We run a soil survey service and build our own field equipment to order. We need a soil penetrometer robot that drives to a marked point, pushes a cone into the ground and records the resistance.

1. We will build about ten a year, without paying for tooling that ten machines can't carry. Build cost: 4 million yen each at most.
2. It pushes a cone of 2 cm² and 30°, as on our hand instruments, 900 mm into the soil at 10 mm/s, with up to 980 N. It logs a reading for every 10 mm of depth.
3. It does this plumb and to full depth on ground that slopes up to 10° along and 10° across the machine.
4. It drives at 0.7 m/s in loose soil, also up a 10° slope. Mean ground pressure stays under 35 kPa, with at least 80 mm clear under the body.
5. One charge lasts 3 hours and 3,000 m. The system is 24 V and charges from 100 V AC.
6. It fits our trailer: 1,000 mm wide, 1,100 mm long, 2,000 mm high and 250 kg at most, with points for straps.
7. It works in rain, mud and dust. No cable may hang outside, where crops catch it.
8. One person can change the batteries without taking the main cover off, and no battery lift exceeds 20 kg. Cone and rod are changed in the field with hand tools.
9. A stop button on the machine cuts every drive, and only a separate reset restarts it. If power fails, the rod can be withdrawn by hand and the machine towed.
10. An operator can read the machine's state from 50 m away.
11. If its batteries can give off gas, they are ventilated to EN 62485.

# The design

**What the thrust does to a light machine**

The push of 980 N is half the weight of a 200 kg machine (1,962 N). So weight and the place of the probe come first. The feed will be cut at 1,050 N, and the load path is sized for that.

| Choice | Taken | Rejected, and why |
|---|---|---|
| Place of the probe | Through the middle of the hull | Behind the tracks: with the probe 650 mm and the weight 270 mm behind the front roller, the rear lifts at 2,450 × 270/650 = 1,020 N, even at the full 250 kg. That leaves 4%, and nothing for a slope |
| Running gear | Rubber tracks on rigid rollers | Soft tyres: 250 kg at 35 kPa needs 17,500 mm² a wheel. A 400 mm tyre, 120 wide, flattens about 14 mm for that, and rises several millimetres as the thrust unloads it. We log every 10 mm |
| Feed | Screw beside the rod | Ram in line above it: 102 + 1,194 of rod and cone + 1,036 of stroke = 2,332 mm, over the height limit |
| Energy | Two 12 V 50 Ah lead batteries | Lithium costs more and saves weight that the thrust needs. The cost aim decides |

The probe stands at y = 80, between end rollers at y = −166 and 368. If the centre of mass lies 50 mm from the probe's line, an end lifts on level ground at 1,962 × 196/246 = 1,560 N. With slopes I estimate 1,400 N, still to be tested.

**Keeping the mast plumb**

Levelling legs would have to lift the whole machine at every point. Instead the mast hangs in a gimbal ring at z = 600, and both axes cross the probe's line, so the thrust doesn't turn the mast. Each axis has a 1,000 N self-locking actuator with 80 mm of stroke. The shortest levers within ±10° are 191 mm in roll and 173 mm in pitch, which give 191 and 173 N m. Mast and carriage, at an estimated 26 kg, would ask only 26 × 9.81 × 1.2 × sin 10° = 53 N m even with all their mass at the top.

Screws stop the roll at 10.5°, where the mast's foot is still 6 mm from a battery. The front pivot carries 1,050 × 273/366 = 780 N into a 30 × 30 × 2 tube: 390 N × 237 mm / 1,960 mm³ = 47 MPa, under 60 on the net section at the vent hole; S235 yields at 235 MPa. Both pivot pads are faced in one set-up after welding. An error of 0.1 mm over 366 mm is then 1 minute of arc.

**Reaching 900 mm at full tilt**

The feed travels 1,036 mm, and at its end the tip is 1,522 mm from the pivot. With both tilts at 10° the ground is 600/cos² 10° = 619 mm away along the rod, which leaves 903 mm, or 901 at the lower limit switch.

A 20 × 5 ball screw needs 980 × 5/(2π × 0.9) = 0.87 N m at 120 rpm. The 100 W motor gives 0.32 × 5 × 0.9 = 1.4 N m through its reducer. The screw lies 43 mm behind the rod, and the guide blocks, 88 mm apart on two rails, take that moment with 980 × 43/88/2 = 240 N each.

The 12 mm rod has 1,055 mm free above its guide. With a pinned lower end it would buckle at 1,740 N; two bushes that hold it square raise that to about 3,400 N. A self-aligning coupler lets the bushes alone set its line. The rod is in three lengths of 400 mm at most, because a single one would need a hole a metre deep to come out.

**Driving in loose soil**

At 250 kg, a 10° slope and 15% rolling resistance ask 2,450 × (0.17 + 0.15) = 780 N. Each 400 W motor gives 1.27 × 20 × 2 × 0.8 = 40.6 N m at the sprocket, so two tracks pull 2 × 40.6/0.089 = 910 N. Fourteen teeth at 40 mm pitch and 75 rpm make 0.7 m/s.

A sprocket on the gearhead's own shaft would overhang too far: it runs 88 mm outside the wall's inner face, and that shaft is 44 mm long. A 2:1 chain drives a separate shaft on two 6205 bearings. At the 80 N m peak the chain pulls 80/0.0526 = 1,520 N, against the gearhead's 2,000 N. Chain and track together load the inner bearing with 3.7 kN at most before track pretension, under its static rating of about 7.8 kN. The outer one carries 3.1 kN at most, which leaves (7.8 − 3.1) × 43/80.5 = 2.5 kN at the sprocket for pretension.

**Materials and processes for ten machines**

Nothing made here needs a mould or a costly die.

| Pieces | Material | Process |
|---|---|---|
| Hull, frame | S235, 3 mm sheet, tube and bar | Laser, fold, saw, weld, powder coat |
| Shell, mast cover | 5052, 2 and 1.5 mm | Laser, fold, weld, powder coat |
| Fenders | DC01, 2 mm | Laser, fold, weld, powder coat |
| Track plates | 304, 4 mm | Laser, left bare |
| Sprockets | Wear steel 450 HB, 10 mm | Laser |
| Rollers | 6061 | Turn, hard anodise |
| Roller axles | 303 | Turn |
| Drive shafts, trunnions | C45 | Turn, mill, drill |
| Gimbal, spine, carriage | 6061 | Mill |
| Rod; cone | 316; hardened 420 | Turn, mill |
| Guide bushes | Acetal | Turn |

Folding asks for straight bends, with welded seams where three faces meet, hence the faceted shell. Large outside sheets get brushed edges, so that the coat holds. Motors, drivers, actuators, rails, ball screw, load cell, tracks, bellows and signal towers are bought.

**Water out, gas out, cables in**

A bellows seals the mast to the deck, and a boot closes the floor round the rod's guide. Air enters under the shell's skirt. The batteries need 28 × 0.05 × 12 cells × 50 Ah × 0.008 = 6.7 cm² of vent. Eight screened slots would give 6.9 cm², and a little dust would use up those 3%. So the top of the mast has sixteen, with 2 × 6.9 = 13.8 cm². The rain lip covers them all, and the cap's screws sit below it, where a key reaches them.

The harness runs on two rails inboard of the batteries, so only a battery's own leads lie in its way out. The mast's cables cross the gimbal in slack loops, and an energy chain reaches the carriage.

**Assembly and service**

Weld the hull, machine the pads and coat it. Fit the drives, then rollers, tracks and outer plates, then batteries. The mast is built on a bench, lowered in with its ring and bolted at four screws. Electrics tray, shell, bellows, mast cover, fenders and side panels follow. Each side panel comes off with two screws.

**Check against the brief**

1. Cost: not costed; all parts and hours must be priced against 4 million yen before release. Lead batteries, folded sheet and bought drives serve it. No costly tooling: met.
2. Cone, 900 mm, 980 N and 10 mm/s: met by calculation. Logging: to be tested. The load cell sits above the guide, so it also reads the friction of bushes and scraper, which has to be measured in air and subtracted.
3. Plumb on a 10° slope along, across or both: met where the tracks sink evenly. With both at once the roll needs asin(tan 10°) = 10.16°, and a limit of 10° would miss plumb by about 0.2°. So controller and end switches let it go to 10.2°, still short of the stop screws at 10.5°. Pitch ends at 10°, so tracks that sink unevenly need wider limits, still to be worked out. Depth there: 901 mm at the limit switch, but 1 mm doesn't cover the tolerances of frame and switch: not shown, and the probe rod must be longer. Stability there: to be tested.
4. Speed: 0.7 m/s only without slip, so missed in loose soil until the motors turn faster or the chain reduces less. Climbing: to be tested in soil. Pressure: 1,962/(2 × 534 × 70) = 26 kPa, met. Clearance under the hull: 98 mm, met; the track plates reach down to 48 mm beside the belts.
5. 24 V and 100 V AC: met. Range: driving takes about 410 Wh (294 N × 3,000 m at 60%) and electronics 216 Wh, of 1,200 Wh nominal. To be tested.
6. Size over screw heads: 886 × 915 × 1,800 mm, met. Mass: 200 kg by design, to be weighed. Four lashing lugs: met.
7. No outside cables: met. Rain, mud and dust: to be tested.
8. Batteries of 17 kg through the side panels: met. Rod and cone: met, but a 400 mm length comes out only over a hole about 300 mm deep.
9. Stop and reset: a safety relay opens two contactors in series; to be tested. Towing: lugs and brake levers are there, but the levers are reached over the harness rails; to be tested. Rod by hand: met, but 900 mm takes 900 turns at the motor's hexagon, under the mast's screwed and sealed cap.
10. Two signal towers, tops at 1,250 mm: to be tested at 50 m. The mast hides the one at the rear left from the front right, so the second stands at the front right of the deck, and one is in view from every side. Whether the second or the mast, 1,055 mm above the deck, shades the antennas has to be tested. Until then driving to a marked point isn't shown; if the fix fails, the position antenna must go on the mast's cap.
11. Vent area: met. The sixteen slots have 13.8 cm² for the 6.7 cm² needed, so half the mesh may clog with dust. The skirt's 2 mm gap lets air in through 2 × (193 + 85) × 2 mm² = 11 cm² at its slanting corners. The standard's distance from battery valves to sparking parts, such as the contactors, has to be worked out.

design.py (build123d, millimetres) builds the pieces and their assembly, and ends with product, the parts list, where each made piece names the folder of its shop programs. Its other words: bodies: what moves as one, the first standing still; joins: how the copies of a body hold; joints: a tree, each at 0 in the pose drawn; stops: copies that meet at the end of a range; loops: pins that close a linkage; couples: gears, screws, belts and cables; rolls: how it runs on the floor; cables: drawn only; order: each copy with the way it comes from, and how far; show: about six seconds of the product at work; along: threaded on before the wire is fixed; slings: cloth or cord fast to two bodies; digs: goes into the ground; yearly: how many are made in a year; spec: the ratings, loads, sizes and flows of such a product; drives: what moves each axis; tools: tool points with their payload. Part 1 of 5:

FILE: design.py
"""The front (the console) faces -y and the robot's left side +x. Hull and covers are drawn in the robot's frame
the pieces of the mast about the probe's line, and round pieces about z."""

import math
from functools import cache

from build123d import *


# ---------------------------------------------------------------- sizes
WIDTH, LENGTH, HEIGHT = 880, 910, 1800
SIDES = (1, -1)  # left, right
X, Y, Z = Vector(1, 0, 0), Vector(0, 1, 0), Vector(0, 0, 1)

# Threads: coarse pitch, clearance hole, and the hole of a clinch nut
PITCH = {3: 0.5, 4: 0.7, 5: 0.8, 6: 1, 8: 1.25, 10: 1.5, 12: 1.75}
CLEAR = {3: 3.4, 4: 4.5, 5: 5.5, 6: 6.6, 8: 9, 10: 11, 12: 13}
CLINCH = {4: 5.4, 5: 6.4, 6: 8.7}
HEX_HEAD = {6: 4, 8: 5.3, 10: 6.4}  # the height of a hexagon screw's head
LOOSE, WASHER_T = 8, 1.6  # an M6 between two weldments goes through a wide hole, under a washer
SEAM = 0.15  # each edge of a welded seam stands back by this
LEAD_IN, EDGE = 0.5, 0.3
BROKEN_FROM = 15  # on the large outside sheets, cut edges longer than this are drawn as they are brushed, broken by EDGE
END_PLAY, DOWEL_L = 0.1, 16
DIAMOND_PLAY, DIAMOND_LAND, DIAMOND_ANGLE = 0.03, 0.25, 30  # a diamond pin's head: under its hole's size, its lands' width in diameters, and its flats' slope
DIAMOND_KNURL = 0.08  # the crests of its shank's straight knurl, over its hole's size
IN_ALLOY, ON_SHAFT, SLIDING = -0.025, 0.01, 0.02  # on the diameter: one ring of each radial bearing is pressed (N7, k5) against a shoulder, and the other slides
IN_ALLOY_SMALL = -0.015  # the carrier roller's bearings have thinner rings
BEARINGS = {"6002": (15, 32, 9, 20.4), "6204": (20, 47, 14, 28.6), "6205": (25, 52, 15, 33.6)}  # bore, outside, width, inner ring

# Hull, by its outside
HULL_T, HULL_X, HULL_TOP = 3, 285, 385
HULL_FRONT, NOSE_Z, UNDERCUT = -355, 310, 28
HULL_FLOOR, HULL_REAR, HULL_HEEL = 100, 420, 35
HULL_IN, FLOOR_Z, SILL_Z = HULL_X - HULL_T, HULL_FLOOR + HULL_T, HULL_TOP + HULL_T
LIP_FRONT, LIP_REAR = -320, 447
WELL, DRAIN_D, DRAIN_X, DRAIN_YS = 220, 10, 240, (-215, 360)
BOOT_FLANGE, BOOT_STUD, BOOT_CROWN, BOOT_TOP, BOOT_NECK, BOOT_PLEATS, BOOT_DEPTH = 256, (60, 119), 112, 205, 15, 6, 16
LUG, LUG_HOLE, LUG_X, LUG_ZS = (64, 35, 6), 16, 274, (135, 240)  # lashing lugs, front and rear
BEAM_D, BEAM_YS, BEAM_Z = 30, (-190, -60), 180
TUBE, TUBE_WALL, POST_X, PAD, STOP_FLAT = 30, 2, 45, (124, 30, 15), (20, 6, 200)
SILL_LUG, SILL_LUG_HOLE = (25, 22, 8), 14

# Shell, by its inside
SHELL_T, SHELL_X, DECK_IN = 2, 403, 743
SHELL_FRONT, SHELL_FRONT_X, BROW_Z, CREST_Y = -358, 313, 587, -185
SHELL_CORNER_Y, SHELL_REAR, SHELL_REAR_X = 374, 448, 359
CONSOLE_X, CONSOLE_TOP_Y = 140, -97
DECK_Z = DECK_IN + SHELL_T
FLANGE_XS, SHELL_SCREW_XS, SHELL_SCREW_Y = (280, 289), (-240, -80, 80, 240), 435
SHELL_LUG_X, SHELL_LUG_YS, SHELL_LUG_Y, SHELL_LUG_H = 389, (-180, -162, -146, -98), -112, 24
DOOR_Y, DOOR_W, DOOR_TOP, DOOR_GAP = 100, 478, 682, 1.5
DOOR_SCREW_YS, DOOR_LIP_X, DOOR_LIP_Z, DOOR_LEDGE = (-60, 60), 376, 361, (15, 2, 300)
DOOR_SCREW_Z = HULL_TOP - SILL_LUG_HOLE
JAMB_LAP, JAMB_FOOT, GASKET, TONGUE_ZS, DOOR_RIB = 12, 389, (10, 3), (638, 654, 666, 680), (222, 418, 245)  # a rib's y, foot and length
DISPLAY, DISPLAY_UP, DISPLAY_BODY, DISPLAY_STUDS = (166, 134, 5), 174, (136, 104, 32), (152, 120)
STOP_X, STOP_UP, PANEL_THREAD = 224, 130, 22
RESET_X, RESET_Z = -260, 700  # in the rear wall
TOWERS = ((300, 340), (-300, -90))  # rear left and front right, so that the mast never hides both
TOWER_D, TOWER_Z, TOWER_TIERS, POLE_D = 50, 1037, (82, 40, 39, 38, 14), 25
FOOT_D, FOOT_PCD, FOOT_H, FOOT_FLANGE, POLE_WALL, TOWER_SOCKET, TOWER_SCREW_AT = 70, 54, 36, 6, 5, 25, (-19, 0, 12)
ANTENNA_X, ANTENNA_YS = -300, (330, 200)
TOWER_PLATE, GROMMET = (170, 5), (6, 13, 14.6)
ISOLATOR_Z, ISOLATOR_D, ISOLATOR_HOLES, ISOLATOR_FLANGE, INLET, EARTH = 297, 46, 48, (60, 6), (-175, 205), (-215, 165)

# Bellows, by the outside of its cuffs
BELLOWS_Y, COLLAR, COLLAR_Z, BASE, CUFF_H, CUFF_T, PLEATS = 147, (236, 260), 935, (394, 414), (27, 22), 2, 7
CUFF_SCREW_X, CUFF_SCREW_Z, COLLAR_SCREW_Y = 153, 761, 80
TOP_CUFF, CUFF_INSERT = [size - 2 * SHELL_T for size in COLLAR], (10, 8)  # the upper cuff lies inside the collar
COLLAR_SCREW_Z = COLLAR_Z - 14

# Fender, by its inside
FENDER_T, FENDER_IN, FENDER_CREST, FENDER_CORNER, FENDER_OUT = 2, 295, 349, 419, WIDTH / 2 - 2
FENDER_END, FENDER_NOSE_Y, FENDER_BEVEL_Y = LENGTH / 2 - 2, 360, 368
FENDER_TOP, FENDER_BROW, FENDER_CHIN, FENDER_HEM = 366, 331, 267, 277
FENDER_END_X, FENDER_END_ZS, FENDER_SIDE_YS, FENDER_SIDE_Z = 309, (277, 307), (-282, 121), 295
FENDER_SEAM_Y, FENDER_GAP = -152, 1  # between the nose and the rest
FENDER_WALL_YS, FENDER_WALL_Z = (-320, 0, 320), 335

# Track unit; x is measured from the track's middle
TRACK_X, TRACK_W, TRACK_T, LUG_H, TRACK_LINKS = 370, 70, 12, 10, 51
WINDOW, HORN_X, HORN_H = (12, 18), (7, 14), 12
ROLLER_R, ROLLER_W, GROOVE_W, GROOVE_R, WHEEL_SEAL = 55, 64, 31, 28, (28, 7)
ROAD_ROLLERS, ROLLER_PITCH, FIRST_ROLLER_Y = 4, 178, -166  # the last lies under the sprocket
ROLLER_YS = [FIRST_ROLLER_Y + k * ROLLER_PITCH for k in range(ROAD_ROLLERS)]
ROLLER_Z = ROLLER_R + TRACK_T + LUG_H
IDLER_Y, IDLER_Z = -355, 238
DRIVE_Y, DRIVE_Z, SPROCKET_R, SPROCKET_TEETH, SPROCKET_T, TOOTH_H = 350, 202, 83, 14, 10, 9
PLATE_X, PLATE_T, PLATE_NOSE, PLATE_CHIN, PLATE_TOP, PLATE_BOTTOM = 40, 4, -390, 222, 306, 48
APPROACH = 41  # the slope of the track's front
SLOT_END, AXLE_FLATS, TENSION_X, TENSION_BLOCK = -295, 14, 45, (18, 30, 8, 3)
STAY_Y, STAY_Z = 190, 200
CARRIER_Y, CARRIER_Z = -102, 261  # the carrier roller's axle
CARRIER_R, CARRIER_W, CARRIER_GROOVE_R, CARRIER_SEAL = 32, 72, 17, (20, 7)
IDLER_END_D, IDLER_PITCH, SLEEVE_PLAIN, SLEEVE_FLATS, O_RING, O_GROOVE = 18, 1, 7.5, (24, 6), (17.5, 1.5), (17.7, 2)
STAYS = [(y, BEAM_Z) for y in BEAM_YS] + [(STAY_Y, STAY_Z)]
PLATE_IN, PLATE_OUT = TRACK_X - PLATE_X - PLATE_T, TRACK_X + PLATE_X + PLATE_T

# Track drive
CARTRIDGE_D, CARTRIDGE_PCD, SPIGOT_D, CARTRIDGE_END, RETAINER_T = 96, 78, 62, 349, 4
OUTER_BEARING_X, SLEEVE, SHAFT_D, SHAFT_SEAT, KEY = 325, (32, 10), 25, 49, (8, 7, 20)
HUB_D, HUB_FLANGE, HUB_PCD, HUB_L = 44, 88, 70, 25
CHAIN_PITCH, CHAIN_ROLLER, CHAIN_TOOTH, CHAIN_LINKS, CHAIN_TEETH, CHAIN_CENTRES = 12.7, 8.5, 7.2, 36, (26, 13), 101.4  # ISO 606 08B
CHAIN_X = HULL_IN - SLEEVE[1] - HUB_L
MOTOR_X, MOTOR_Z, MOTOR_HOLES, MOTOR_PILOT, MOTOR_SHAFT = 226, DRIVE_Z + CHAIN_CENTRES, 74, 68, 20
BRACKET_T, BRACKET_H, BRACKET_FRONT, BRACKET_REARS, BRACKET_EAR = 6, 94, 68, (60, 65), (32, 34, 17)  # the ear's width, reach and height over its bar
BRACKET_SWING, BRACKET_BOLT_Z, PIVOT_BUSH_D, PIVOT_BUSH_BORE = (-1.5, 3.5), 32, 12, 8.2  # the swing lifts the motor from -1.5 to 3.4 mm
BAR_T, BAR_Y, BAR_ZS, BAR_SCREW_ZS, JACK_X, JACK_L = 16, 56, (-30, 42), (-20, 32), 256, 40
BAR_W, EAR_Z = HULL_IN - MOTOR_X - BRACKET_T, BAR_ZS[1] + BRACKET_EAR[2]

# Batteries and electrics
BATTERY, BATTERY_Y, MAT_T, STRAP_W, STRAP_T, STRAP_FOOT = (132, 239, 205), 145, 3, 30, 2, 24
BATTERY_X, BATTERY_Z = HULL_IN - 2 - BATTERY[0] / 2, FLOOR_Z + MAT_T
STRAP_PAD, PAD_SQUEEZED = 8, 5.5
BATTERY_TOP, STRAP_STUD_Y, TERMINAL = BATTERY_Z + BATTERY[2], BATTERY[1] / 2 + 14, (42, 90, 10)
POST_D, BOOT_WALL, BATTERY_CABLE, CHARGE_CABLE = 20, 2, 8, 5
TRAY_T, TRAY_X, TRAY_YS, TRAY_SCREW_X, TRAY_SCREW_YS = 3, 318, (-305, -50), 305, (-270, -85)
TRAY_Z = SILL_Z + TRAY_T
# x, y, then the case: length, width, height. Each has two ears.
UNITS = {
    "Track driver": (-195, -125, 140, 110, 32), "Feed driver": (-195, -245, 110, 70, 36), "Contactor": (-68, -100, 56, 50, 62),
    "Fuse block": (-45, -175, 80, 56, 34), "Stop relay": (-60, -255, 70, 24, 80), "Radio receiver": (50, -255, 56, 40, 20),
    "Computer": (195, -245, 140, 84, 44), "Precharge resistor": (50, -205, 50, 16, 16),
}
CONTACTOR_PITCH = 86  # to the second one
UNIT_SPOTS = {name: [(x + k * CONTACTOR_PITCH, y) for k in range(2 if name == "Contactor" else 1)] for name, (x, y, *_) in UNITS.items()}
CHARGER, CHARGER_Z = (220, 90, 52), 195  # on the rear wall, clear of the floor
EAR, EAR_T = 12, 3
HOLDER, HOLDER_AT, FUSE_SEAT, FUSE, FUSE_PITCH = (56, 56, 22), (335, -8), 12, (41, 12, 1), 30  # bolt-down fuses of ISO 8820-5, SF 30
LID_T, LID_RIM = 2.5, 4
HARNESS_XS, HARNESS_T, HARNESS_HS, HARNESS_L = (123, 143), 2, (20, 105), 240  # the rails that carry the cables past the batteries
BOARD, BOARD_AT, BOARD_T, STANDOFF_H = (170, 100), (150, -130), 1.6, 12
BOARD_HOLES = [(x, s * 45) for x in (-80, 12, 80) for s in SIDES]
CELL_BOARD, CELL_BOARD_HOLES, CELL_BOARD_SPACER = (30, 46), 37, 5

# Gimbal
PROBE_Y, PIVOT_Z, TILT = 80, 600, 10
ROLL_STOP, ROLL_STOP_X, ROLL_STOP_Y, STOP_BAR, STOP_BAR_Z = 10.5, 110, 20, (250, 30, 15), 510  # the angle at which the ring meets its stop screws
RING_X, RING_YS, RING_T, RING_SIDE_H, RING_END_H, RING_SCREW_ZS = 100, (10, 330), 20, 70, 60, (-19, 19)
TRUNNION_D, TRUNNION_T, TRUNNION_COLLAR, TRUNNION_PCD, TRUNNION_PILOT = 50, 6, 7, 38, 6
TRUNNION_GAP = TRUNNION_T + TRUNNION_COLLAR
PILLOW_W, PILLOW_H, PILLOW_FOOT, PILLOW_R, PILLOW_SCREW_X = 110, 40, 20, 32, 44
FRAME_YS = (RING_YS[0] - TRUNNION_GAP - RING_T / 2, RING_YS[1] + TRUNNION_GAP + RING_T / 2)
PAD_Z = PIVOT_Z - PILLOW_H - PAD[2]
STOP_BAR_Y = FRAME_YS[0] + (TUBE + STOP_BAR[1]) / 2
ROLL_STOP_Z = PIVOT_Z - (RING_X + RING_T) * math.sin(math.radians(ROLL_STOP)) - RING_SIDE_H / 2 * math.cos(math.radians(ROLL_STOP))
CLEVIS, CLEVIS_H, CLEVIS_R, CLEVIS_SCREW_X, EYE_W, FORK_W, PIN_D = (52, 30, 8), 22, 12, 19, 16, 18, 10
ACTUATOR_L, ACTUATOR_STROKE = 235, 80  # between the pins, at mid stroke
LEVER_X, LEVER_T, LEVER_Y, LEVER_SCREWS, CLEVIS_PAD = 200, 6, -21, ((55, -18), (55, 18), (75, 0), (-85, 0)), (60, 46, 12)
LEVER_EYE, LEVER_EYE_H, LEVER_TAIL_H = TRUNNION_D + 2, 76, 30  # the lever's web goes round the front trunnion and ends in a tail

# Mast; y is measured from the probe's line
COVER_T, COVER_X, COVER_FRONT, COVER_BACK = 1.5, 94.5, -19.5, 77.5  # by its inside
COVER_SIDE_YS, CAP_SCREW_XS, CAP_SCREW_Z, CLEAT_X, CLEAT_PITCH, CLEAT_Z = (21, 44), (-15, 0, 15), 1712, -39, 28, 1642
CAP_BRACKET, COVER_PAD, COVER_PLAY, COVER_BACK_Z = (60, 100), (43, 14, 2), 0.3, 975
COVER_BACK_X = (COVER_SIDE_YS[1] - COVER_SIDE_YS[0]) / 2
VENT, VENT_X, VENT_ZS, HOOD = (30, 5), 50, (1726, 1735, 1744, 1753, 1762, 1771, 1780, 1789), (140, 12, 76)
VENT_SCREEN = (36, 76, 0.4)
SPINE_W, SPINE_H, SPINE_T, SPINE_Z, SPINE_TOP = 150, 50, 8, 250, 1588
SPINE_BACK, SEAT_DEPTH, SEAT_W, CHEEK_X = COVER_BACK - COVER_PAD[2], 2, 17, 74  # the seats of rails, screw support and cheeks are milled
SPINE_WEB, SPINE_IN, SPINE_FRONT = SPINE_BACK - SPINE_T, SPINE_W / 2 - SPINE_T, SPINE_BACK - SPINE_H
WEB_Y = SPINE_WEB + SEAT_DEPTH
SPINE_END_HOLES = [(s * (SPINE_W - SPINE_T) / 2, y) for s in SIDES for y in (34, 60)]
SPINE_END_DOWELS, END_DOWEL_IN = [(s * (SPINE_W - SPINE_T) / 2, 47) for s in SIDES], 9
FLANGE_SCREW_YS = (36, 56)
CHEEK_T, CHEEK_H, CHEEK_FRONT, CHEEK_SCREW_ZS, TIE, TIE_SCREW_ZS = 13, 100, -35, (-38, 0, 38), (12, 60), (-21, 21)
RAIL_X, RAIL_Z, RAIL_L, RAIL_W, RAIL_PITCH = 44, 252, 1200, 15, 60  # size 15 profile rail
BLOCK, BLOCK_HOLES, GUIDE_H = (34, 61), 26, 28
SCREW_Y, SCREW_D, SCREW_LEAD, JOURNAL_D = 43, 20, 5, 15
NUT_D, NUT_L, NUT_FLANGE, NUT_FLATS, NUT_T, NUT_PCD, NUT_ANGLES = 36, 41, 58, 44, 10, 47, (-45, 0, 45, 135, 180, 225)  # DIN 69051 20 x 5
CARRIAGE, CARRIAGE_Z, CHANNEL_W, CHANNEL_Y, BLOCK_ZS = (126, 30, 150), 1280, 40, 23, (31, 119)
CARRIAGE_BACK = WEB_Y - GUIDE_H
CARRIAGE_FRONT, CARRIAGE_TOP = CARRIAGE_BACK - CARRIAGE[1], CARRIAGE_Z + CARRIAGE[2]
YOKE_T, YOKE_SCREW_Y, YOKE_DOWEL, CARRIAGE_LIP = 20, 26, (57, 20), 3
SUPPORT_Z, SUPPORT_T, SUPPORT_FRONT, THRUST_W, SUPPORT_CAP, CAP_HOLES = 1480, 30, 17, 18, (64, 46, 4), (48, 30)
SUPPORT_W, SUPPORT_SCREWS, SUPPORT_GRIP, SUPPORT_DOWEL_X = 130, (84, 14), 34, 58
HEAD_T, REDUCER_PCD, REDUCER_PILOT, REDUCER_SHAFT, COUPLING_Z, COUPLING_L, CABLE_WAY = 14, 34, 26, 10, 1544, 38, 14
BUFFER_X, BUFFER_Y, BUFFER_D, BUFFER_HS = 57, 33, 15, (6, 18)  # lower, upper
FOOT_T, GUIDE_L, GUIDE_D, GUIDE_BORE, GUIDE_FLANGE, GUIDE_PCD, GUIDE_PILOT, BUSH, SCRAPER_H, GUIDE_DRAIN = 14, 70, 26, 14, 48, 38, (24, 5), (18, 25), 4, 4
LOAD_CELL, ADAPTER_H, ROD_D, CONE_D, CONE_ANGLE, CONE_H, TIP_Z, STUD_L = (51, 19, 76), 20, 12, 16, 30, 40, 102, 14
YOKE_NOSE, CELL_POCKET, CELL_PLAY, POCKET_R = (32, -14), 4, 0.2, 3
COUPLER_D, COUPLER_H, COUPLER_NECK, COUPLER_FLOAT = 20, 30, 12, 0.6
CELL_Z = CARRIAGE_TOP + CELL_POCKET - LOAD_CELL[2]
COUPLER_Z = CELL_Z - ADAPTER_H - COUPLER_H
ROD_Z, ROD_TOP = TIP_Z + CONE_H, COUPLER_Z - COUPLER_NECK
EXTENSION_L, EXTENSIONS, ROD_FLATS = 400, 2, (11, 0, 7)  # flats: across, from, to
PROBE_ROD_L = ROD_TOP - ROD_Z - EXTENSIONS * EXTENSION_L
FEED_RANGE = (SPINE_Z + BUFFER_HS[0] - CARRIAGE_Z, SUPPORT_Z - BUFFER_HS[1] - CARRIAGE_TOP - YOKE_T)
DEPTH = 900
# The feed switches see the yoke 4 before the upper buffers, the carriage's lower edge at home, and that edge 2 before the lower buffers
SWITCH_SPOT = 12  # from a switch's screw to where it senses
SWITCH_ZS = (SUPPORT_Z - BUFFER_HS[1] - 4 - SWITCH_SPOT, CARRIAGE_Z - SWITCH_SPOT, SPINE_Z + BUFFER_HS[0] + 2 + SWITCH_SPOT)
CLIP_ZS, CLIP_Y, CLIP_REACH, CLIP_BORE, SIGNAL_D = (905, 1200, 1370), 50, 13, 11, 3
# The energy chain hangs in a U in front of the carriage; its legs end at these x and z, the moving one first
LINK, LOOP_R, LOOP_L, LOOP_Y, LOOP_ZS, CHAIN_END, CHAIN_END_HOLES = (12, 13), 25, 620, -7.5, (1317, 825), (20, 1.5), (4, 12)
LOOP_GUIDE_T, LOOP_GUIDE_ZS, LOOP_GUIDE_SCREW_ZS, LOOP_GUIDE_LIP, LOOP_BRACKET_H, LOOP_BRACKET_X = 2, (655, 850), (680, 760, 835), (8, -16), 16, 17
LOOP_XS = [SPINE_W / 2 - LINK[0] / 2 - k * 2 * LOOP_R for k in (1, 0)]
LOOP_BOTTOM = (sum(LOOP_ZS) + math.pi * LOOP_R - LOOP_L) / 2 - LOOP_R
INCLINOMETER_Z, INCLINOMETER_PITCH = 885, 52

# The actuators' pins, lower and upper, and the height of the roll lever's flange
ROLL_PINS = [Vector(LEVER_X, LEVER_Y, HULL_TOP + CLEVIS_PAD[2] + CLEVIS_H + up) for up in (0, ACTUATOR_L)]
LEVER_Z = ROLL_PINS[1].Z + CLEVIS_H
PITCH_YS = (RING_YS[1] - RING_T - CLEVIS_H, PROBE_Y + SPINE_BACK + CLEVIS_H)
PITCH_PINS = [Vector(0, PITCH_YS[0], PIVOT_Z), Vector(0, PITCH_YS[1], PIVOT_Z + math.sqrt(ACTUATOR_L**2 - (PITCH_YS[0] - PITCH_YS[1]) ** 2))]
CONSOLE_ANGLE = math.degrees(math.atan2(DECK_IN - BROW_Z, CONSOLE_TOP_Y - SHELL_FRONT))
SHOULDER_ANGLE = math.degrees(math.atan2(DECK_IN - BROW_Z, CREST_Y - SHELL_FRONT))


# ---------------------------------------------------------------- features
def at(x, y, z, axis=Z, x_dir=None):
    """A place whose z points along axis."""
    return Plane((x, y, z), x_dir or (Z if abs(axis.X) > 0.5 else X), axis).location


def grid(width, height):
    return [(i * width / 2, j * height / 2) for i in SIDES for j in SIDES]


def circle_of(diameter, angles=(45, 135, 225, 315)):
    return [(diameter / 2 * math.cos(math.radians(a)), diameter / 2 * math.sin(math.radians(a))) for a in angles]


def bar(xs, ys, zs, mode=Mode.ADD):
    """A block between two values on each axis."""
    with Locations((sum(xs) / 2, sum(ys) / 2, sum(zs) / 2)):
        Box(abs(xs[1] - xs[0]), abs(ys[1] - ys[0]), abs(zs[1] - zs[0]), mode=mode)


def boss(places, d, height):
    with Locations(*places):
        Cylinder(d / 2, height, align=(Align.CENTER, Align.CENTER, Align.MIN))


def hole(places, d, depth):
    """Holes that go in against each place's z."""
    with Locations(*places):
        Cylinder(d / 2, depth, align=(Align.CENTER, Align.CENTER, Align.MAX), mode=Mode.SUBTRACT)


def blind_thread(places, d, depth):
    """Tapped holes, drilled three pitches deeper."""
    hole(places, d, depth)
    hole(places, round(d - PITCH[d] + 0.01, 1), depth + 3 * PITCH[d])


def dowel_hole(places, d, depth):
    """Reamed holes that end in the drill's point."""
    hole(places, d, depth)
    with Locations(*places), Locations((0, 0, -depth)):
        Cone(0, d / 2, 0.3 * d, align=(Align.CENTER, Align.CENTER, Align.MAX), mode=Mode.SUBTRACT)


def seat(place, d, depth):
    """A bore with a lead-in."""
    hole([place], d, depth)
    with Locations(place):
        Cone(d / 2, d / 2 + LEAD_IN, LEAD_IN, align=(Align.CENTER, Align.CENTER, Align.MAX), mode=Mode.SUBTRACT)


def spanner_flats(across, z0, z1):
    for s in SIDES:
        bar((-15, 15), (s * across / 2, s * 15), (z0, z1), Mode.SUBTRACT)


def turned(*profile, mode=Mode.ADD):
    """Revolves an outline of (radius, z) about z."""
    with BuildSketch(Plane.XZ) as section:
        Polygon(*profile, align=None)
    revolve(section.sketch, Axis.Z, mode=mode)


def sleeve(bore, d, length, edge=EDGE):
    inside = [(bore / 2 + edge, length), (bore / 2, length - edge), (bore / 2, edge), (bore / 2 + edge, 0)] if bore else [(0, length), (0, 0)]
    with BuildPart() as part:
        turned((d / 2 - edge, 0), (d / 2, edge), (d / 2, length - edge), (d / 2 - edge, length), *inside)
    return part.part


def cut_edges(wall, roots=()):
    """The long edges of a flat wall, on both of its faces, but for those at `roots`, where a bend or a weld begins."""
    faces = wall.faces().sort_by(SortBy.AREA)[-2:]
    return [edge for face in faces for edge in face.outer_wire().edges() if edge.length > BROKEN_FROM and all(root.distance_to(edge.center()) > 1e-3 for root in roots)]


def folded(t, r, out, *walls, seams=(), relief=0, edge=0, butts=()):
    """A sheet of thickness t, bent to the inside radius r. Each wall is a flat outline in space, and the metal lies on
    the side `out` of the first. Edges that two walls share are bends, but for the pairs of walls in `seams`, which are welded.
    Bends stop short of their ends by `relief`, and the cut edges are broken by `edge`, but for the lines in `butts`, which are the root of a weld to another sheet."""
    walls = [[Vector(p) for p in wall] for wall in walls]
    edges = lambda wall: list(zip(wall, wall[1:] + wall[:1]))
    normal = lambda wall: sum((a.cross(b) for a, b in edges(wall)), Vector()).normalized()
    if normal(walls[0]).dot(out) < 0:
        walls[0].reverse()
    bends, trims, roots = [], [[] for _ in walls], [Edge.make_line(a, b) for a, b in butts]
    for j, wall in enumerate(walls):
        for i in range(j):
            for a, b in edges(walls[i]):
                if (a, b) in edges(wall):
                    wall.reverse()
                if (b, a) in edges(wall):
                    n, m = normal(walls[i]), normal(wall)
                    radius = r if m.cross(a - b).dot(n) < 0 else -r - t
                    back = SEAM if (i, j) in seams else abs(radius) * math.tan(math.radians(n.get_angle(m)) / 2)
                    trims[i].append((a, b, back))
                    trims[j].append((b, a, back))
                    if (i, j) not in seams:
                        bends.append((i, j, a, b, back, radius))
                        offsets = [n.cross(b - a).normalized() * back + n * up for up in (0, t)] + [m.cross(a - b).normalized() * back + m * up for up in (0, t)]
                        roots += [Edge.make_line(a + offset, b + offset) for offset in offsets]
    with BuildPart() as sheet:
        flats = []
        for wall, cuts in zip(walls, trims):
            plane = Plane(wall[0], wall[1] - wall[0], normal(wall))
            flat = lambda *points: [tuple(plane.to_local_coords(p))[:2] for p in points]
            with BuildSketch(plane) as face:
                Polygon(*flat(*wall), align=None)
                for a, b, back in cuts:
                    on, inward = (b - a).normalized() * t, plane.z_dir.cross(b - a).normalized() * back
                    Polygon(*flat(a - on, b + on, b + on + inward, a - on + inward), align=None, mode=Mode.SUBTRACT)
            flats.append(face.sketch)
            slab = extrude(face.sketch, t, dir=plane.z_dir, mode=Mode.PRIVATE)
            broken = edge and cut_edges(slab, roots)
            add(slab.chamfer(edge, None, broken) if broken else slab)
        for i, j, a, b, back, radius in bends:
            way, n, m = (b - a).normalized(), normal(walls[i]), normal(walls[j])
            spans = [[(Vector(v) - a).dot(way) for v in flats[k].vertices() if abs((Vector(v) - a).cross(way).length - back) < 1e-4] for k in (i, j)]
            spans = [[s for s in span if -t - 0.01 < s < (b - a).length + t + 0.01] for span in spans]
            start, end = max(0, *map(min, spans)) + relief, min((b - a).length, *map(max, spans)) - relief
            root = a + n.cross(way) * back
            corners = [root + way * start, root + way * end, root + way * end + n * t, root + way * start + n * t]
            revolve(Face(Wire.make_polygon(corners)), Axis(root - n * radius, n.cross(m)), n.get_angle(m))
    return sheet.part


def strip(t, r, out, profile, across, edge=0):
    """A sheet bent to an open profile of points, and as wide as the vector `across` each way."""
    points = [Vector(p) for p in profile]
    return folded(t, r, out, *[[a - across, a + across, b + across, b - across] for a, b in zip(points, points[1:])], edge=edge)


def belt_line(wheels, out):
    """The closed line that runs `out` outside the wheels (x, y, radius), which are listed anticlockwise."""
    pairs = list(zip(wheels, wheels[1:] + wheels[:1]))
    angles = [math.atan2(b[1] - a[1], b[0] - a[0]) - math.acos((a[2] - b[2]) / math.dist(a[:2], b[:2])) for a, b in pairs]
    on = lambda wheel, angle: (wheel[0] + (wheel[2] + out) * math.cos(angle), wheel[1] + (wheel[2] + out) * math.sin(angle))
    edges = []
    for (wheel, after), come, go in zip(pairs, angles[-1:] + angles, angles):
        wrap = (go - come) % math.tau
        if 1e-6 < wrap < math.tau - 1e-6:
            edges.append(Edge.make_three_point_arc(on(wheel, come), on(wheel, come + wrap / 2), on(wheel, go)))
        edges.append(Edge.make_line(on(wheel, go), on(after, go)))
    return Wire(edges)


def links(line, start, count):
    """Evenly spaced places on a belt's line from the point `start`, each with its y pointing out of the loop."""
    first = line.param_at_point(start)
    spots = [(line.position_at(u), line.tangent_at(u)) for u in ((first + k / count) % 1 for k in range(count))]
    return [Location(p, math.degrees(math.atan2(-way.Y, -way.X))) for p, way in spots]


# ---------------------------------------------------------------- standard parts
@cache
def make_standard(name):
    """Screws, nuts, washers, dowels and clinch parts, by their names."""
    kind, size = name.split()
    d, length = (*map(int, size.lstrip("M").split("x")), 0)[:2]
    flats = {4: 7, 5: 8, 6: 10, 8: 13, 10: 16, 12: 18}.get(d)
    with BuildPart() as part:
        if kind in ("ISO4762", "ISO7380", "ISO4017", "ISO4026"):
            tip = min(0.12 * d, 0.6)
            turned((0, -length), (d / 2 - tip, -length), (d / 2, tip - length), (d / 2, 0), (0, 0))
        if kind in ("ISO4017", "ISO4032", "ISO4035", "ISO10511"):
            height = {"ISO4017": HEX_HEAD, "ISO4035": {12: 6}}.get(kind, {4: 3.2, 6: 5.2, 8: 6.8, 10: 8.4})[d]
            with BuildSketch():
                RegularPolygon(flats / 2, 6, major_radius=False)
            extrude(amount=height)
            if kind == "ISO10511":
                boss([(0, 0, height)], 0.94 * flats, max(0.3 * d, 1.8))
            if kind != "ISO4017":
                Hole(d / 2)
        elif kind in ("ISO4762", "ISO7380"):
            if kind == "ISO4762":
                head, height = {3: 5.5, 4: 7, 5: 8.5, 6: 10, 8: 13, 12: 18}[d], d
                turned((0, 0), (head / 2, 0), (head / 2, 0.9 * d), (head / 2 - 0.1 * d, d), (0, d))
            else:
                head, height = {3: 5.7, 4: 7.6, 5: 9.5, 6: 10.5}[d], 0.55 * d
                turned((0, 0), (head / 2, 0), (head / 2, 0.08 * d), (0.42 * head, 0.28 * d), (0.25 * head, height), (0, height))
            with BuildSketch(Plane.XY.offset(height)):
                RegularPolygon(0.4 * d, 6)
            extrude(amount=-height / 2, mode=Mode.SUBTRACT)
        elif kind == "CLINCH":
            body, height = {4: (7.9, 2), 5: (8.7, 2), 6: (11, 4)}[d]
            turned((d / 2, -0.9), (CLINCH[d] / 2, -0.9), (CLINCH[d] / 2, 0), (body / 2, 0), (body / 2, height), (d / 2, height))
        elif kind == "ISO7089":
            bore = d / 2 + 0.2
            turned((bore, 0), (d, 0), (d, WASHER_T), (bore, WASHER_T))
        elif kind == "ISO2338":
            add(sleeve(0, d, length, d / 10))
        elif kind == "STUD":
            boss([(0, 0, 0)], d, length)
        elif kind == "STANDOFF":
            boss([(0, 0, 0)], 4.2, length)
            Hole(d / 2)
    return part.part


@cache
def make_inner_ring(bearing):
    bore, _, width, ring = BEARINGS[bearing]
    return sleeve(bore, ring, width)


@cache
def make_outer_ring(bearing):
    _, outside, width, ring = BEARINGS[bearing]
    return sleeve(ring + 0.1, outside, width)


# ---------------------------------------------------------------- hull and frame
def hull_profile(inset):
    """The hull's side view from the front lip to the rear one, `inset` inside its outer faces."""
    front, floor, rear = HULL_FRONT + inset, HULL_FLOOR + inset, HULL_REAR - inset
    lean = math.radians(UNDERCUT)
    nose = NOSE_Z + inset * math.tan(lean / 2)
    heel = HULL_HEEL - inset * (2 - math.sqrt(2))
    return [(front, HULL_TOP - inset), (front, nose), (front + (nose - floor) * math.tan(lean), floor), (rear - heel, floor), (rear, floor + heel), (rear, HULL_TOP)]


def ears(name):
    """Where the two screws of an electric unit stand."""
    return [(x + s * (UNITS[name][2] + EAR) / 2, y) for x, y in UNIT_SPOTS[name] for s in SIDES]


STRAP_STUDS = [(s * BATTERY_X, BATTERY_Y + k * STRAP_STUD_Y) for s in SIDES for k in SIDES]
DRAINS = [(s * DRAIN_X, y) for s in SIDES for y in DRAIN_YS]
BOOT_STUDS = [spot for a, b in (BOOT_STUD, BOOT_STUD[::-1]) for spot in grid(2 * a, 2 * b)]
CHARGER_STUDS = [(s * (CHARGER[0] + EAR) / 2, CHARGER_Z) for s in SIDES]
HOLDER_EARS = [(HOLDER_AT[0] + s * (HOLDER[0] + EAR) / 2, HOLDER_AT[1]) for s in SIDES]
BAR_SCREWS = [(DRIVE_Y + k * BAR_Y, MOTOR_Z + z) for k in SIDES for z in BAR_SCREW_ZS]


def make_hull_pan(edge=EDGE):
    profile = [(LIP_FRONT, HULL_TOP - HULL_T), *hull_profile(HULL_T), (LIP_REAR, HULL_TOP)]
    with BuildPart() as part:
        add(strip(HULL_T, HULL_T, Z, [(0, y, z) for y, z in profile], X * HULL_IN, edge))
        with BuildSketch(Plane.XY.offset(HULL_FLOOR)):
            with Locations((0, PROBE_Y)):
                RectangleRounded(WELL, WELL, HULL_T)
        extrude(amount=HULL_T, mode=Mode.SUBTRACT)
        if edge:
            chamfer(part.edges(Select.LAST).filter_by(Plane.XY), edge)
        hole([(x, y, FLOOR_Z) for x, y in STRAP_STUDS], 6, HULL_T)
        hole([(x, PROBE_Y + y, FLOOR_Z) for x, y in BOOT_STUDS], 4, HULL_T)
        hole([(x, y, FLOOR_Z) for x, y in DRAINS], DRAIN_D, HULL_T)
        hole([at(x, HULL_REAR, z, Y) for x, z in (*CHARGER_STUDS, EARTH)], 4, HULL_T)
        hole([(x, SHELL_SCREW_Y, HULL_TOP) for x in SHELL_SCREW_XS], LOOSE, HULL_T)
        hole([at(0, HULL_REAR, ISOLATOR_Z, Y)], ISOLATOR_D + 0.5, HULL_T)
        hole([at(x, HULL_REAR, ISOLATOR_Z + z, Y) for x, z in grid(ISOLATOR_HOLES, ISOLATOR_HOLES)], CLINCH[4], HULL_T)
        hole([at(INLET[0], HULL_REAR, INLET[1], Y)], PANEL_THREAD + 0.5, HULL_T)
    return part.part


def hull_side(edge):
    """The left wall, with the sill that closes the shell's overhang. The 2 mm gap to the shell's skirt opens downward, and lets air in for the batteries."""
    rim = SHELL_X - 2
    wall = [(HULL_IN, y, z) for y, z in [(HULL_FRONT, SILL_Z), *hull_profile(0)[1:-1], (HULL_REAR, SILL_Z)]]
    sill = [(HULL_IN, HULL_FRONT), (SHELL_FRONT_X - 1, HULL_FRONT), (rim, CREST_Y + 1), (rim, SHELL_CORNER_Y - 1), (SHELL_REAR_X - 1, SHELL_REAR - 2), (HULL_X + 6, SHELL_REAR - 2), (HULL_X + 6, HULL_REAR), (HULL_IN, HULL_REAR)]
    with BuildPart() as part:
        add(folded(HULL_T, HULL_T, X, wall, [(x, y, SILL_Z) for x, y in sill], edge=edge))
        hole([at(HULL_X, y, BEAM_Z, X) for y in BEAM_YS], BEAM_D + 0.4, HULL_T)
        hole([at(HULL_X, DRIVE_Y, DRIVE_Z, X)], SPIGOT_D + 0.4, HULL_T)
        hole([at(HULL_X, DRIVE_Y + y, DRIVE_Z + z, X) for y, z in circle_of(CARTRIDGE_PCD)], CLEAR[8], HULL_T)
        hole([at(HULL_X, y, FENDER_WALL_Z, X) for y in FENDER_WALL_YS], CLINCH[6], HULL_T)
        hole([at(HULL_X, y, z, X) for y, z in BAR_SCREWS], CLEAR[8], HULL_T)
        hole([(TRAY_SCREW_X, y, SILL_Z) for y in TRAY_SCREW_YS], CLINCH[6], HULL_T)
    return part.part


def make_hull_side_left(edge=EDGE):
    with BuildPart() as part:
        add(hull_side(edge))
        hole([(x, y, SILL_Z) for x, y in HOLDER_EARS], CLINCH[4], HULL_T)
    return part.part


def make_hull_side_right(edge=EDGE):
    with BuildPart() as part:
        add(hull_side(edge))
        mirror(about=Plane.YZ, mode=Mode.REPLACE)
    return part.part


def half_frame(t, width, depth, height):
    """Two walls of an upright frame of these inside sizes; a second, turned half round, closes it."""
    return strip(t, t, -Y, [(-width / 2, -depth / 2, height / 2), (width / 2, -depth / 2, height / 2), (width / 2, depth / 2 + t, height / 2)], Z * height / 2)


def make_lashing_lug():
    """For straps, slings and a tow rope; its base lies on y = 0."""
    base, height, thick = LUG
    r = (height - 1) / 2
    with BuildPart() as part:
        with BuildSketch() as outline:
            Polygon((-base / 2, 0), (base / 2, 0), (r, height), (-r, height), align=None)
            fillet(outline.vertices().group_by(Axis.Y)[-1], r)
        extrude(amount=thick)
        hole([(0, height - r, thick)], LUG_HOLE, thick)
    return part.part


def make_sill_lug():
    """Welded to the sill at y = 0; it takes a level screw of the shell or of a side panel."""
    width, height, thick = SILL_LUG
    with BuildPart() as part:
        bar((-width / 2, width / 2), (0, height), (-thick, 0))
        hole([(0, SILL_LUG_HOLE, 0)], 6, thick)
    return part.part


def make_well_boot():
    """Pleated coated fabric that closes the floor's opening: a framed flange at z = 0, and a neck for the guide tube on its crown.
    It has 265 mm of fabric from flange to neck, where both tilts together ask 211."""
    top, base = BOOT_TOP - FLOOR_Z, WELL + 2 * CUFF_T
    low, high = 3 * CUFF_T, top - 3 * CUFF_T
    rows = [(0, base), (low, base)]
    for k in range(2 * BOOT_PLEATS - 1):
        part_way = (k + 1) / (2 * BOOT_PLEATS)
        rows.append((low + (high - low) * part_way, base + (BOOT_CROWN - base) * part_way - 2 * BOOT_DEPTH * (1 - k % 2)))
    rows += [(high, BOOT_CROWN), (top, BOOT_CROWN)]
    with BuildPart() as part:
        with BuildSketch():
            RectangleRounded(BOOT_FLANGE, BOOT_FLANGE, 8)
        extrude(amount=CUFF_T)
        for inset, mode in ((0, Mode.ADD), (CUFF_T, Mode.SUBTRACT)):
            for n, (z, size) in enumerate(rows):
                with BuildSketch(Plane.XY.offset(z + inset * {1: -0.5, len(rows) - 1: -1}.get(n, 0))):
                    RectangleRounded(*[size - inset * (2 if n < 2 else 4)] * 2, 4)
            loft(ruled=True, mode=mode)
        boss([(0, 0, top)], GUIDE_D + 2 * CUFF_T, BOOT_NECK)
        hole([(0, 0, top + BOOT_NECK)], GUIDE_D, BOOT_NECK + CUFF_T)
        hole([(x, y, CUFF_T) for x, y in BOOT_STUDS], CLEAR[4], CUFF_T)
    return part.part


def make_drain_plug():
    """Pushed into a floor hole from below, at z = 0; water gets out through its slot and gauze, and splashes, grit and insects stay outside."""
    r = DRAIN_D / 2
    with BuildPart() as part:
        turned((0, -2), (r + 2.5, -2), (r + 2.5, 0), (r, 0), (r, HULL_T), (r + 0.6, HULL_T), (r - 0.5, HULL_T + 2), (r - 1.5, HULL_T + 2), (r - 1.5, -1), (0, -1))
        bar((-1, 1), (-DRAIN_D, DRAIN_D), (HULL_T, HULL_T + 2), Mode.SUBTRACT)
        hole([(x, y, -1) for x, y in [(0, 0), *circle_of(4.6, range(0, 360, 60))]], 1.6, 1)
    return part.part


def make_hose_clip():
    r = GUIDE_D / 2 + CUFF_T
    with BuildPart() as part:
        turned((r, 0), (r + 0.8, 0), (r + 0.8, 9), (r, 9))
        bar((-8, 8), (-r - 8, -r), (0, 9))  # the worm's housing
        boss([at(8, -r - 4.4, 4.5, X)], 7, 7)
    return part.part


def make_track_beam():
    with BuildPart() as part:
        boss([(0, 0, -PLATE_IN)], BEAM_D, 2 * PLATE_IN)
        blind_thread([at(0, 0, s * PLATE_IN, Z * s) for s in SIDES], 10, 18)
    return part.part


def square_tube(length):
    with BuildSketch() as section:
        RectangleRounded(TUBE, TUBE, 3)
        RectangleRounded(TUBE - 2 * TUBE_WALL, TUBE - 2 * TUBE_WALL, 3 - TUBE_WALL, mode=Mode.SUBTRACT)
    extrude(section.sketch, length)


HARNESS_SCREW_X = HARNESS_XS[0] + 6


def make_cross_tube():
    with BuildPart() as part:
        square_tube(2 * HULL_IN)
        hole([at(TUBE / 2, 0, HULL_IN, X)], 5, TUBE_WALL)  # vent
        hole([at(-TUBE / 2, 0, HULL_IN + s * HARNESS_SCREW_X, -X) for s in SIDES], 4, TUBE_WALL)
    return part.part


def make_frame_post():
    with BuildPart() as part:
        square_tube(PAD_Z - HULL_TOP)
    return part.part


def make_pillow_pad():
    """Both pads are faced and drilled in one set-up after welding, level within 0.1: the roll bearings then lie in line within 1 minute of arc."""
    with BuildPart() as part:
        bar((-PAD[0] / 2, PAD[0] / 2), (-PAD[1] / 2, PAD[1] / 2), (0, PAD[2]))
        hole([(s * PILLOW_SCREW_X, 0, PAD[2]) for s in SIDES], 8, PAD[2])
    return part.part


def make_stop_bar():
    """Welded behind the front posts. Its two screws are set and locked under the ring's sides, and stop the mast short of the batteries if an actuator overruns."""
    length, width, height = STOP_BAR
    with BuildPart() as part:
        bar((-length / 2, length / 2), (-width / 2, width / 2), (0, height))
        hole([(s * ROLL_STOP_X, ROLL_STOP_Y - STOP_BAR_Y, height) for s in SIDES], 8, height)
    return part.part


def make_clevis_pad():
    length, width, height = CLEVIS_PAD
    with BuildPart() as part:
        bar((-length / 2, length / 2), (-width / 2, width / 2), (0, height))
        hole([(s * CLEVIS_SCREW_X, 0, height) for s in SIDES], 6, height)
    return part.part


def make_battery_stop():
    height, thick, length = STOP_FLAT
    with BuildPart() as part:
        bar((0, height), (0, thick), (0, length))
    return part.part


# ---------------------------------------------------------------- track drive
def make_cartridge():
    """Carries both 6205 bearings and the seal of a drive shaft. z = 0 is the hull's inner face."""
    outside, width = BEARINGS["6205"][1] + SLIDING, BEARINGS["6205"][2]
    face, end, floor = PLATE_IN - HULL_IN, CARTRIDGE_END - HULL_IN, OUTER_BEARING_X + width - HULL_IN
    r, spigot, seal = CARTRIDGE_D / 2, SPIGOT_D / 2, 47 / 2
    with BuildPart() as part:
        turned((outside / 2 + LEAD_IN, 0), (spigot - 0.5, 0), (spigot, 0.5), (spigot, HULL_T), (r - 0.5, HULL_T), (r, HULL_T + 0.5), (r, face - 0.5), (r - 0.5, face),
               (spigot, face), (spigot, end - 1), (spigot - 1, end), (seal + LEAD_IN, end), (seal, end - LEAD_IN), (seal, floor), (outside / 2, floor), (outside / 2, LEAD_IN))
        hole([(x, y, face) for x, y in circle_of(CARTRIDGE_PCD)], 8, face - HULL_T)
    return part.part


def make_bearing_retainer():
    with BuildPart() as part:
        with BuildSketch():
            Circle(CARTRIDGE_D / 2 + 2)
            Circle(22, mode=Mode.SUBTRACT)
            with Locations(*circle_of(CARTRIDGE_PCD)):
                Circle(CLEAR[8] / 2, mode=Mode.SUBTRACT)
        extrude(amount=RETAINER_T)
    return part.part


SHAFT_COLLAR = OUTER_BEARING_X - HULL_IN - BEARINGS["6205"][2]
SHAFT_HALF = SHAFT_COLLAR / 2 + SHAFT_SEAT
SHAFT_X = OUTER_BEARING_X - SHAFT_COLLAR / 2
KEY_Z, KEY_DEPTH, KEYWAY_OVER, SHAFT_THREAD = SHAFT_HALF - 2.5 - KEY[2] / 2, 4, 3.3, 19  # DIN 6885


def make_drive_shaft():
    r, half, collar = SHAFT_D / 2, SHAFT_HALF, SHAFT_COLLAR / 2
    tight, easy, seat_end = r + ON_SHAFT / 2, r - SLIDING / 2, collar + BEARINGS["6205"][2] - 0.5
    end = [(15.5, collar), (tight, collar), (tight, seat_end - 0.5), (easy, seat_end), (easy, half - 1), (r - 1, half), (0, half)]
    with BuildPart() as part:
        turned(*end, *[(radius, -z) for radius, z in reversed(end)])
        blind_thread([at(0, 0, s * half, Z * s) for s in SIDES], 8, SHAFT_THREAD)
        with BuildSketch(Plane.YZ.offset(r - KEY_DEPTH)):
            with Locations((0, KEY_Z), (0, -KEY_Z)):
                SlotOverall(KEY[2], KEY[0], rotation=90)
        extrude(amount=KEY_DEPTH, mode=Mode.SUBTRACT)
    return part.part


def make_key():
    with BuildPart() as part:
        with BuildSketch(Plane.YZ.offset(SHAFT_D / 2 - KEY_DEPTH)):
            SlotOverall(KEY[2], KEY[0], rotation=90)
        extrude(amount=KEY[1])
    return part.part


def make_seal_sleeve():
    return sleeve(SHAFT_D + 0.05, *SLEEVE, edge=0.8)


def lip_seal(shaft, bore=47):
    """7 wide."""
    r, case = shaft / 2, bore / 2
    with BuildPart() as part:
        turned((r, 0), (r + 1.5, 0), (r + 2, 5), (case - 2, 5), (case - 1.5, 0), (case + 0.1, 0), (case + 0.1, 7), (r + 1, 7), (r, 2))
    return part.part


def make_shaft_seal():
    return lip_seal(SLEEVE[0])


def make_end_washer():
    return sleeve(CLEAR[8], 36, 4)


def keyway(bore, width, over, length):
    bar((0, bore / 2 + over), (-width / 2, width / 2), (0, length), Mode.SUBTRACT)

def make_sprocket_hub():
    r, bore, face = HUB_D / 2, SHAFT_D / 2, HUB_L - SPROCKET_T
    with BuildPart() as part:
        turned((bore + LEAD_IN, 0), (r, 0), (r, 4), (HUB_FLANGE / 2 - 0.5, 4), (HUB_FLANGE / 2, 4.5), (HUB_FLANGE / 2, face - 0.5), (HUB_FLANGE / 2 - 0.5, face),
               (r, face), (r, HUB_L - 1), (r - 1, HUB_L), (bore + LEAD_IN, HUB_L), (bore, HUB_L - LEAD_IN), (bore, LEAD_IN))
        keyway(SHAFT_D, KEY[0], KEYWAY_OVER, HUB_L)
        hole([(x, y, face) for x, y in circle_of(HUB_PCD)], 8, face - 4)
    return part.part


def make_sprocket():
    with BuildPart() as part:
        with BuildSketch() as disc:
            Circle(SPROCKET_R)
            with PolarLocations(SPROCKET_R, SPROCKET_TEETH, 90):
                Polygon((-2, -7), (TOOTH_H, -3), (TOOTH_H, 3), (-2, 7), align=None)
            fillet([v for v in disc.vertices() if Vector(v).length > SPROCKET_R + 5], 2)
            Circle(HUB_D / 2 + 0.15, mode=Mode.SUBTRACT)
            with PolarLocations(58, 8, 22.5):
                Circle(12, mode=Mode.SUBTRACT)
        extrude(amount=SPROCKET_T)
        hole([(x, y, SPROCKET_T) for x, y in circle_of(HUB_PCD)], CLEAR[8], SPROCKET_T)
    return part.part


def chain_radius(teeth):
    return teeth * CHAIN_PITCH / math.tau


def chain_wheel(teeth, bore, hub, length, key, over):
    r, gap = chain_radius(teeth), CHAIN_ROLLER / 2
    with BuildPart() as part:
        with BuildSketch():
            Circle(r + 3.5)
            with PolarLocations(r, teeth):
                Circle(gap + 0.1, mode=Mode.SUBTRACT)
                Polygon((-1.2, 0.1 - gap), (4, -gap - 2.3), (4, gap + 2.3), (-1.2, gap - 0.1), align=None, mode=Mode.SUBTRACT)
        extrude(amount=CHAIN_TOOTH)
        boss([(0, 0, 0)], hub, length)
        hole([(0, 0, length)], bore + 0.02, length)
        keyway(bore, key, over, length)
    return part.part


def make_chain_wheel():
    return chain_wheel(CHAIN_TEETH[0], SHAFT_D, 50, HUB_L, KEY[0], KEYWAY_OVER)


def make_pinion():
    with BuildPart() as part:
        add(chain_wheel(CHAIN_TEETH[1], MOTOR_SHAFT, 37, 23, 6, 2.8))
        hole([at(18.5, 0, 16, X)], 6, 6.5)
    return part.part


def make_chain():
    """About the drive shaft, with the motor toward +y."""
    wheels = [(0, 0, chain_radius(CHAIN_TEETH[0])), (0, CHAIN_CENTRES, chain_radius(CHAIN_TEETH[1]))]
    with BuildPart() as part:
        with BuildSketch(Plane.XY.offset(3.9), Plane.XY.offset(-7)):
            add(Face(belt_line(wheels, 5.5), [belt_line(wheels, -5.5)]))
        extrude(amount=3.1)
        with Locations(*links(belt_line(wheels, 0), (0, -wheels[0][2]), CHAIN_LINKS)):
            Cylinder(CHAIN_ROLLER / 2, 8)
    return part.part


def make_track_motor():
    """Planetary gearhead, motor, brake and encoder; z = 0 is the flange, and the shaft points to +z."""
    with BuildPart() as part:
        with BuildSketch():
            RectangleRounded(90, 90, 7)
        extrude(amount=-70)
        with BuildSketch(Plane.XY.offset(-70)):
            RectangleRounded(86, 86, 18)
        extrude(amount=-85)
        boss([(0, 0, -200)], 72, 45)
        boss([(0, 0, 0)], MOTOR_PILOT, 3)
        bar((30, 50), (-14, 14), (-150, -120))  # socket
        boss([at(30, 0, -170, X)], 8, 45)  # the lever that frees the brake for towing
        boss([at(62, 0, -170, X)], 14, 18)
        hole([(0, 0, 3)], MOTOR_SHAFT + 0.1, 33)
        hole([(x, y, 0) for x, y in grid(MOTOR_HOLES, MOTOR_HOLES)], 8, 16)
    return part.part


def make_track_motor_shaft():
    with BuildPart() as part:
        turned((0, -29.9), (MOTOR_SHAFT / 2, -29.9), (MOTOR_SHAFT / 2, 43), (MOTOR_SHAFT / 2 - 1, 44), (0, 44))
        bar((0, MOTOR_SHAFT / 2 + 2.5), (-3, 3), (19, 42))  # its key
    return part.part


def make_motor_bracket():
    """The left one, about the motor's flange, with y up and the rear toward +x. It swings on a bush at the rear bar, whose bolt is never slackened.
    The chain is tensioned through the side opening, at the front bar: one bolt clamps the slot, and a jack screw in the ear lifts the motor and bears the chain's pull."""
    front, rise, (corner, rear), (ear, reach, _), top = -BRACKET_FRONT, BRACKET_H / 2, BRACKET_REARS, BRACKET_EAR, EAR_Z
    plate = [(front, -rise), (corner, -rise), (rear, -PIVOT_BUSH_D), (rear, PIVOT_BUSH_D), (corner, rise), (front + ear, rise), (front + ear, top), (front, top)]
    flap = [(x, top, BRACKET_T + z) for x, z in ((front, 0), (front + ear, 0), (front + ear, reach), (front, reach))]
    pivot = Vector(BAR_Y, 0)
    low, high = [pivot + (Vector(-BAR_Y, BRACKET_BOLT_Z) - pivot).rotate(Axis.Z, angle) for angle in BRACKET_SWING]
    with BuildPart() as part:
        add(folded(BRACKET_T, 8, -Z, [(x, y, BRACKET_T) for x, y in plate], flap))
        hole([(0, 0, BRACKET_T)], MOTOR_PILOT + 0.3, BRACKET_T)
        hole([(x, y, BRACKET_T) for x, y in grid(MOTOR_HOLES, MOTOR_HOLES)], CLEAR[8], BRACKET_T)
        hole([(BAR_Y, 0, BRACKET_T)], PIVOT_BUSH_D, BRACKET_T)
        with BuildSketch():
            SlotCenterPoint((low + high) / 2, high, CLEAR[8])
        extrude(amount=BRACKET_T, mode=Mode.SUBTRACT)
        hole([at(-BAR_Y, top + BRACKET_T, JACK_X - MOTOR_X, Y)], 6, BRACKET_T)
    return part.part


def make_motor_bracket_right():
    with BuildPart() as part:
        add(make_motor_bracket())
        mirror(about=Plane.YZ, mode=Mode.REPLACE)
    return part.part


PIVOT_BUSH_L = BRACKET_T + END_PLAY


def make_pivot_bush():
    """Clamped to the rear bar. It is longer than the bracket is thick, so that this can swing."""
    return sleeve(PIVOT_BUSH_BORE, PIVOT_BUSH_D - 0.04, PIVOT_BUSH_L, 0.2)


def make_motor_bar():
    """Stands between the hull's wall, toward +x, and the motor's bracket, so that the chain pulls between them; z = 0 is the motor's height. Front and rear bars are alike."""
    with BuildPart() as part:
        bar((-BAR_W / 2, BAR_W / 2), (-BAR_T / 2, BAR_T / 2), BAR_ZS)
        blind_thread([at(s * BAR_W / 2, 0, z, X * s) for s, zs in zip(SIDES, (BAR_SCREW_ZS, (0, BRACKET_BOLT_Z))) for z in zs], 8, 16)
    return part.part


# ---------------------------------------------------------------- track unit; plates and track lie with the robot's y and z as x and y
def track_plate(edge):
    knee = PLATE_NOSE + (PLATE_CHIN - PLATE_BOTTOM) / math.tan(math.radians(APPROACH))
    with BuildSketch() as plate:
        Polygon((PLATE_NOSE, PLATE_TOP), (PLATE_NOSE, PLATE_CHIN), (knee, PLATE_BOTTOM), (ROLLER_YS[-1] + 25, PLATE_BOTTOM),
                (DRIVE_Y + 65, DRIVE_Z - 35), (DRIVE_Y + 65, DRIVE_Z + 55), (STAY_Y, PLATE_TOP), align=None)
        fillet(plate.vertices(), 10)
        with Locations((PLATE_NOSE, IDLER_Z)):
            RectangleRounded(2 * (SLOT_END - PLATE_NOSE), AXLE_FLATS + 0.4, 3, mode=Mode.SUBTRACT)
    blank = extrude(plate.sketch, PLATE_T)
    if edge:
        chamfer(cut_edges(blank), edge)
    hole([*[(y, ROLLER_Z, PLATE_T) for y in ROLLER_YS], (CARRIER_Y, CARRIER_Z, PLATE_T)], CLEAR[8], PLATE_T)
    hole([(y, z, PLATE_T) for y, z in STAYS], CLEAR[10], PLATE_T)


def make_inner_plate(edge=EDGE):
    with BuildPart() as part:
        track_plate(edge)
        hole([(DRIVE_Y, DRIVE_Z, PLATE_T)], SPIGOT_D + 0.4, PLATE_T)
        hole([(DRIVE_Y + y, DRIVE_Z + z, PLATE_T) for y, z in circle_of(CARTRIDGE_PCD)], CLEAR[8], PLATE_T)
    return part.part


def make_outer_plate(edge=EDGE):
    with BuildPart() as part:
        track_plate(edge)
        hole([(y, FENDER_SIDE_Z, PLATE_T) for y in FENDER_SIDE_YS], CLEAR[6], PLATE_T)
    return part.part


def make_plate_spacer():
    return sleeve(CLEAR[10], 25, 2 * PLATE_X)


ROLLER_SEAT, AXLE_THREAD, FLATS_Z = ROLLER_W / 2 - WHEEL_SEAL[1] - 1 - BEARINGS["6204"][2], 15, PLATE_X - 0.2
SPACER_Z = ROLLER_SEAT + BEARINGS["6204"][2]
CARRIER_SPACER_Z = CARRIER_W / 2 - CARRIER_SEAL[1] - 1
CARRIER_SEAT = CARRIER_SPACER_Z - BEARINGS["6002"][2]
AXLE_HALF = PLATE_X - END_PLAY  # short of the plates, so that the end screws clamp spacers and inner rings
IDLER_HALF, IDLER_THREAD_ZS, O_RING_Z = TENSION_X + 9, (SPACER_Z + SLEEVE_PLAIN - 2.5 * IDLER_PITCH, FLATS_Z - 0.3), SPACER_Z + 3
IDLER_SLEEVE_L = FLATS_Z - SPACER_Z


def wheel(r, width, groove_r, bore, size, floor, fit=IN_ALLOY):
    """The track's horns run in its groove. Each seat takes a greased bearing and, outside that, a lip seal."""
    seat_r = (BEARINGS[size][1] + fit) / 2
    half = [(bore / 2, floor), (seat_r, floor), (seat_r, width / 2 - LEAD_IN), (seat_r + LEAD_IN, width / 2), (r - 2, width / 2), (r, width / 2 - 2), (r, GROOVE_W / 2), (groove_r, GROOVE_W / 2)]
    with BuildPart() as part:
        turned(*half, *[(radius, -z) for radius, z in reversed(half)])
    return part.part


def make_roller():
    """Road roller and idler."""
    return wheel(ROLLER_R, ROLLER_W, GROOVE_R, 40, "6204", ROLLER_SEAT)


def make_carrier_roller():
    """Holds up the track's top run. Wherever the run is slack, its horns pass 3 over the groove's floor."""
    return wheel(CARRIER_R, CARRIER_W, CARRIER_GROOVE_R, 27, "6002", CARRIER_SEAT, IN_ALLOY_SMALL)


def axle(size, collar, floor):
    """Between the plates, which it ties."""
    r = (BEARINGS[size][0] - SLIDING) / 2
    end = [(collar / 2, floor), (r, floor), (r, AXLE_HALF - LEAD_IN), (r - LEAD_IN, AXLE_HALF), (0, AXLE_HALF)]
    with BuildPart() as part:
        turned(*end, *[(radius, -z) for radius, z in reversed(end)])
        blind_thread([at(0, 0, s * AXLE_HALF, Z * s) for s in SIDES], 8, AXLE_THREAD)
    return part.part


def make_roller_axle():
    return axle("6204", 26, ROLLER_SEAT)


def make_carrier_axle():
    return axle("6002", 19, CARRIER_SEAT)
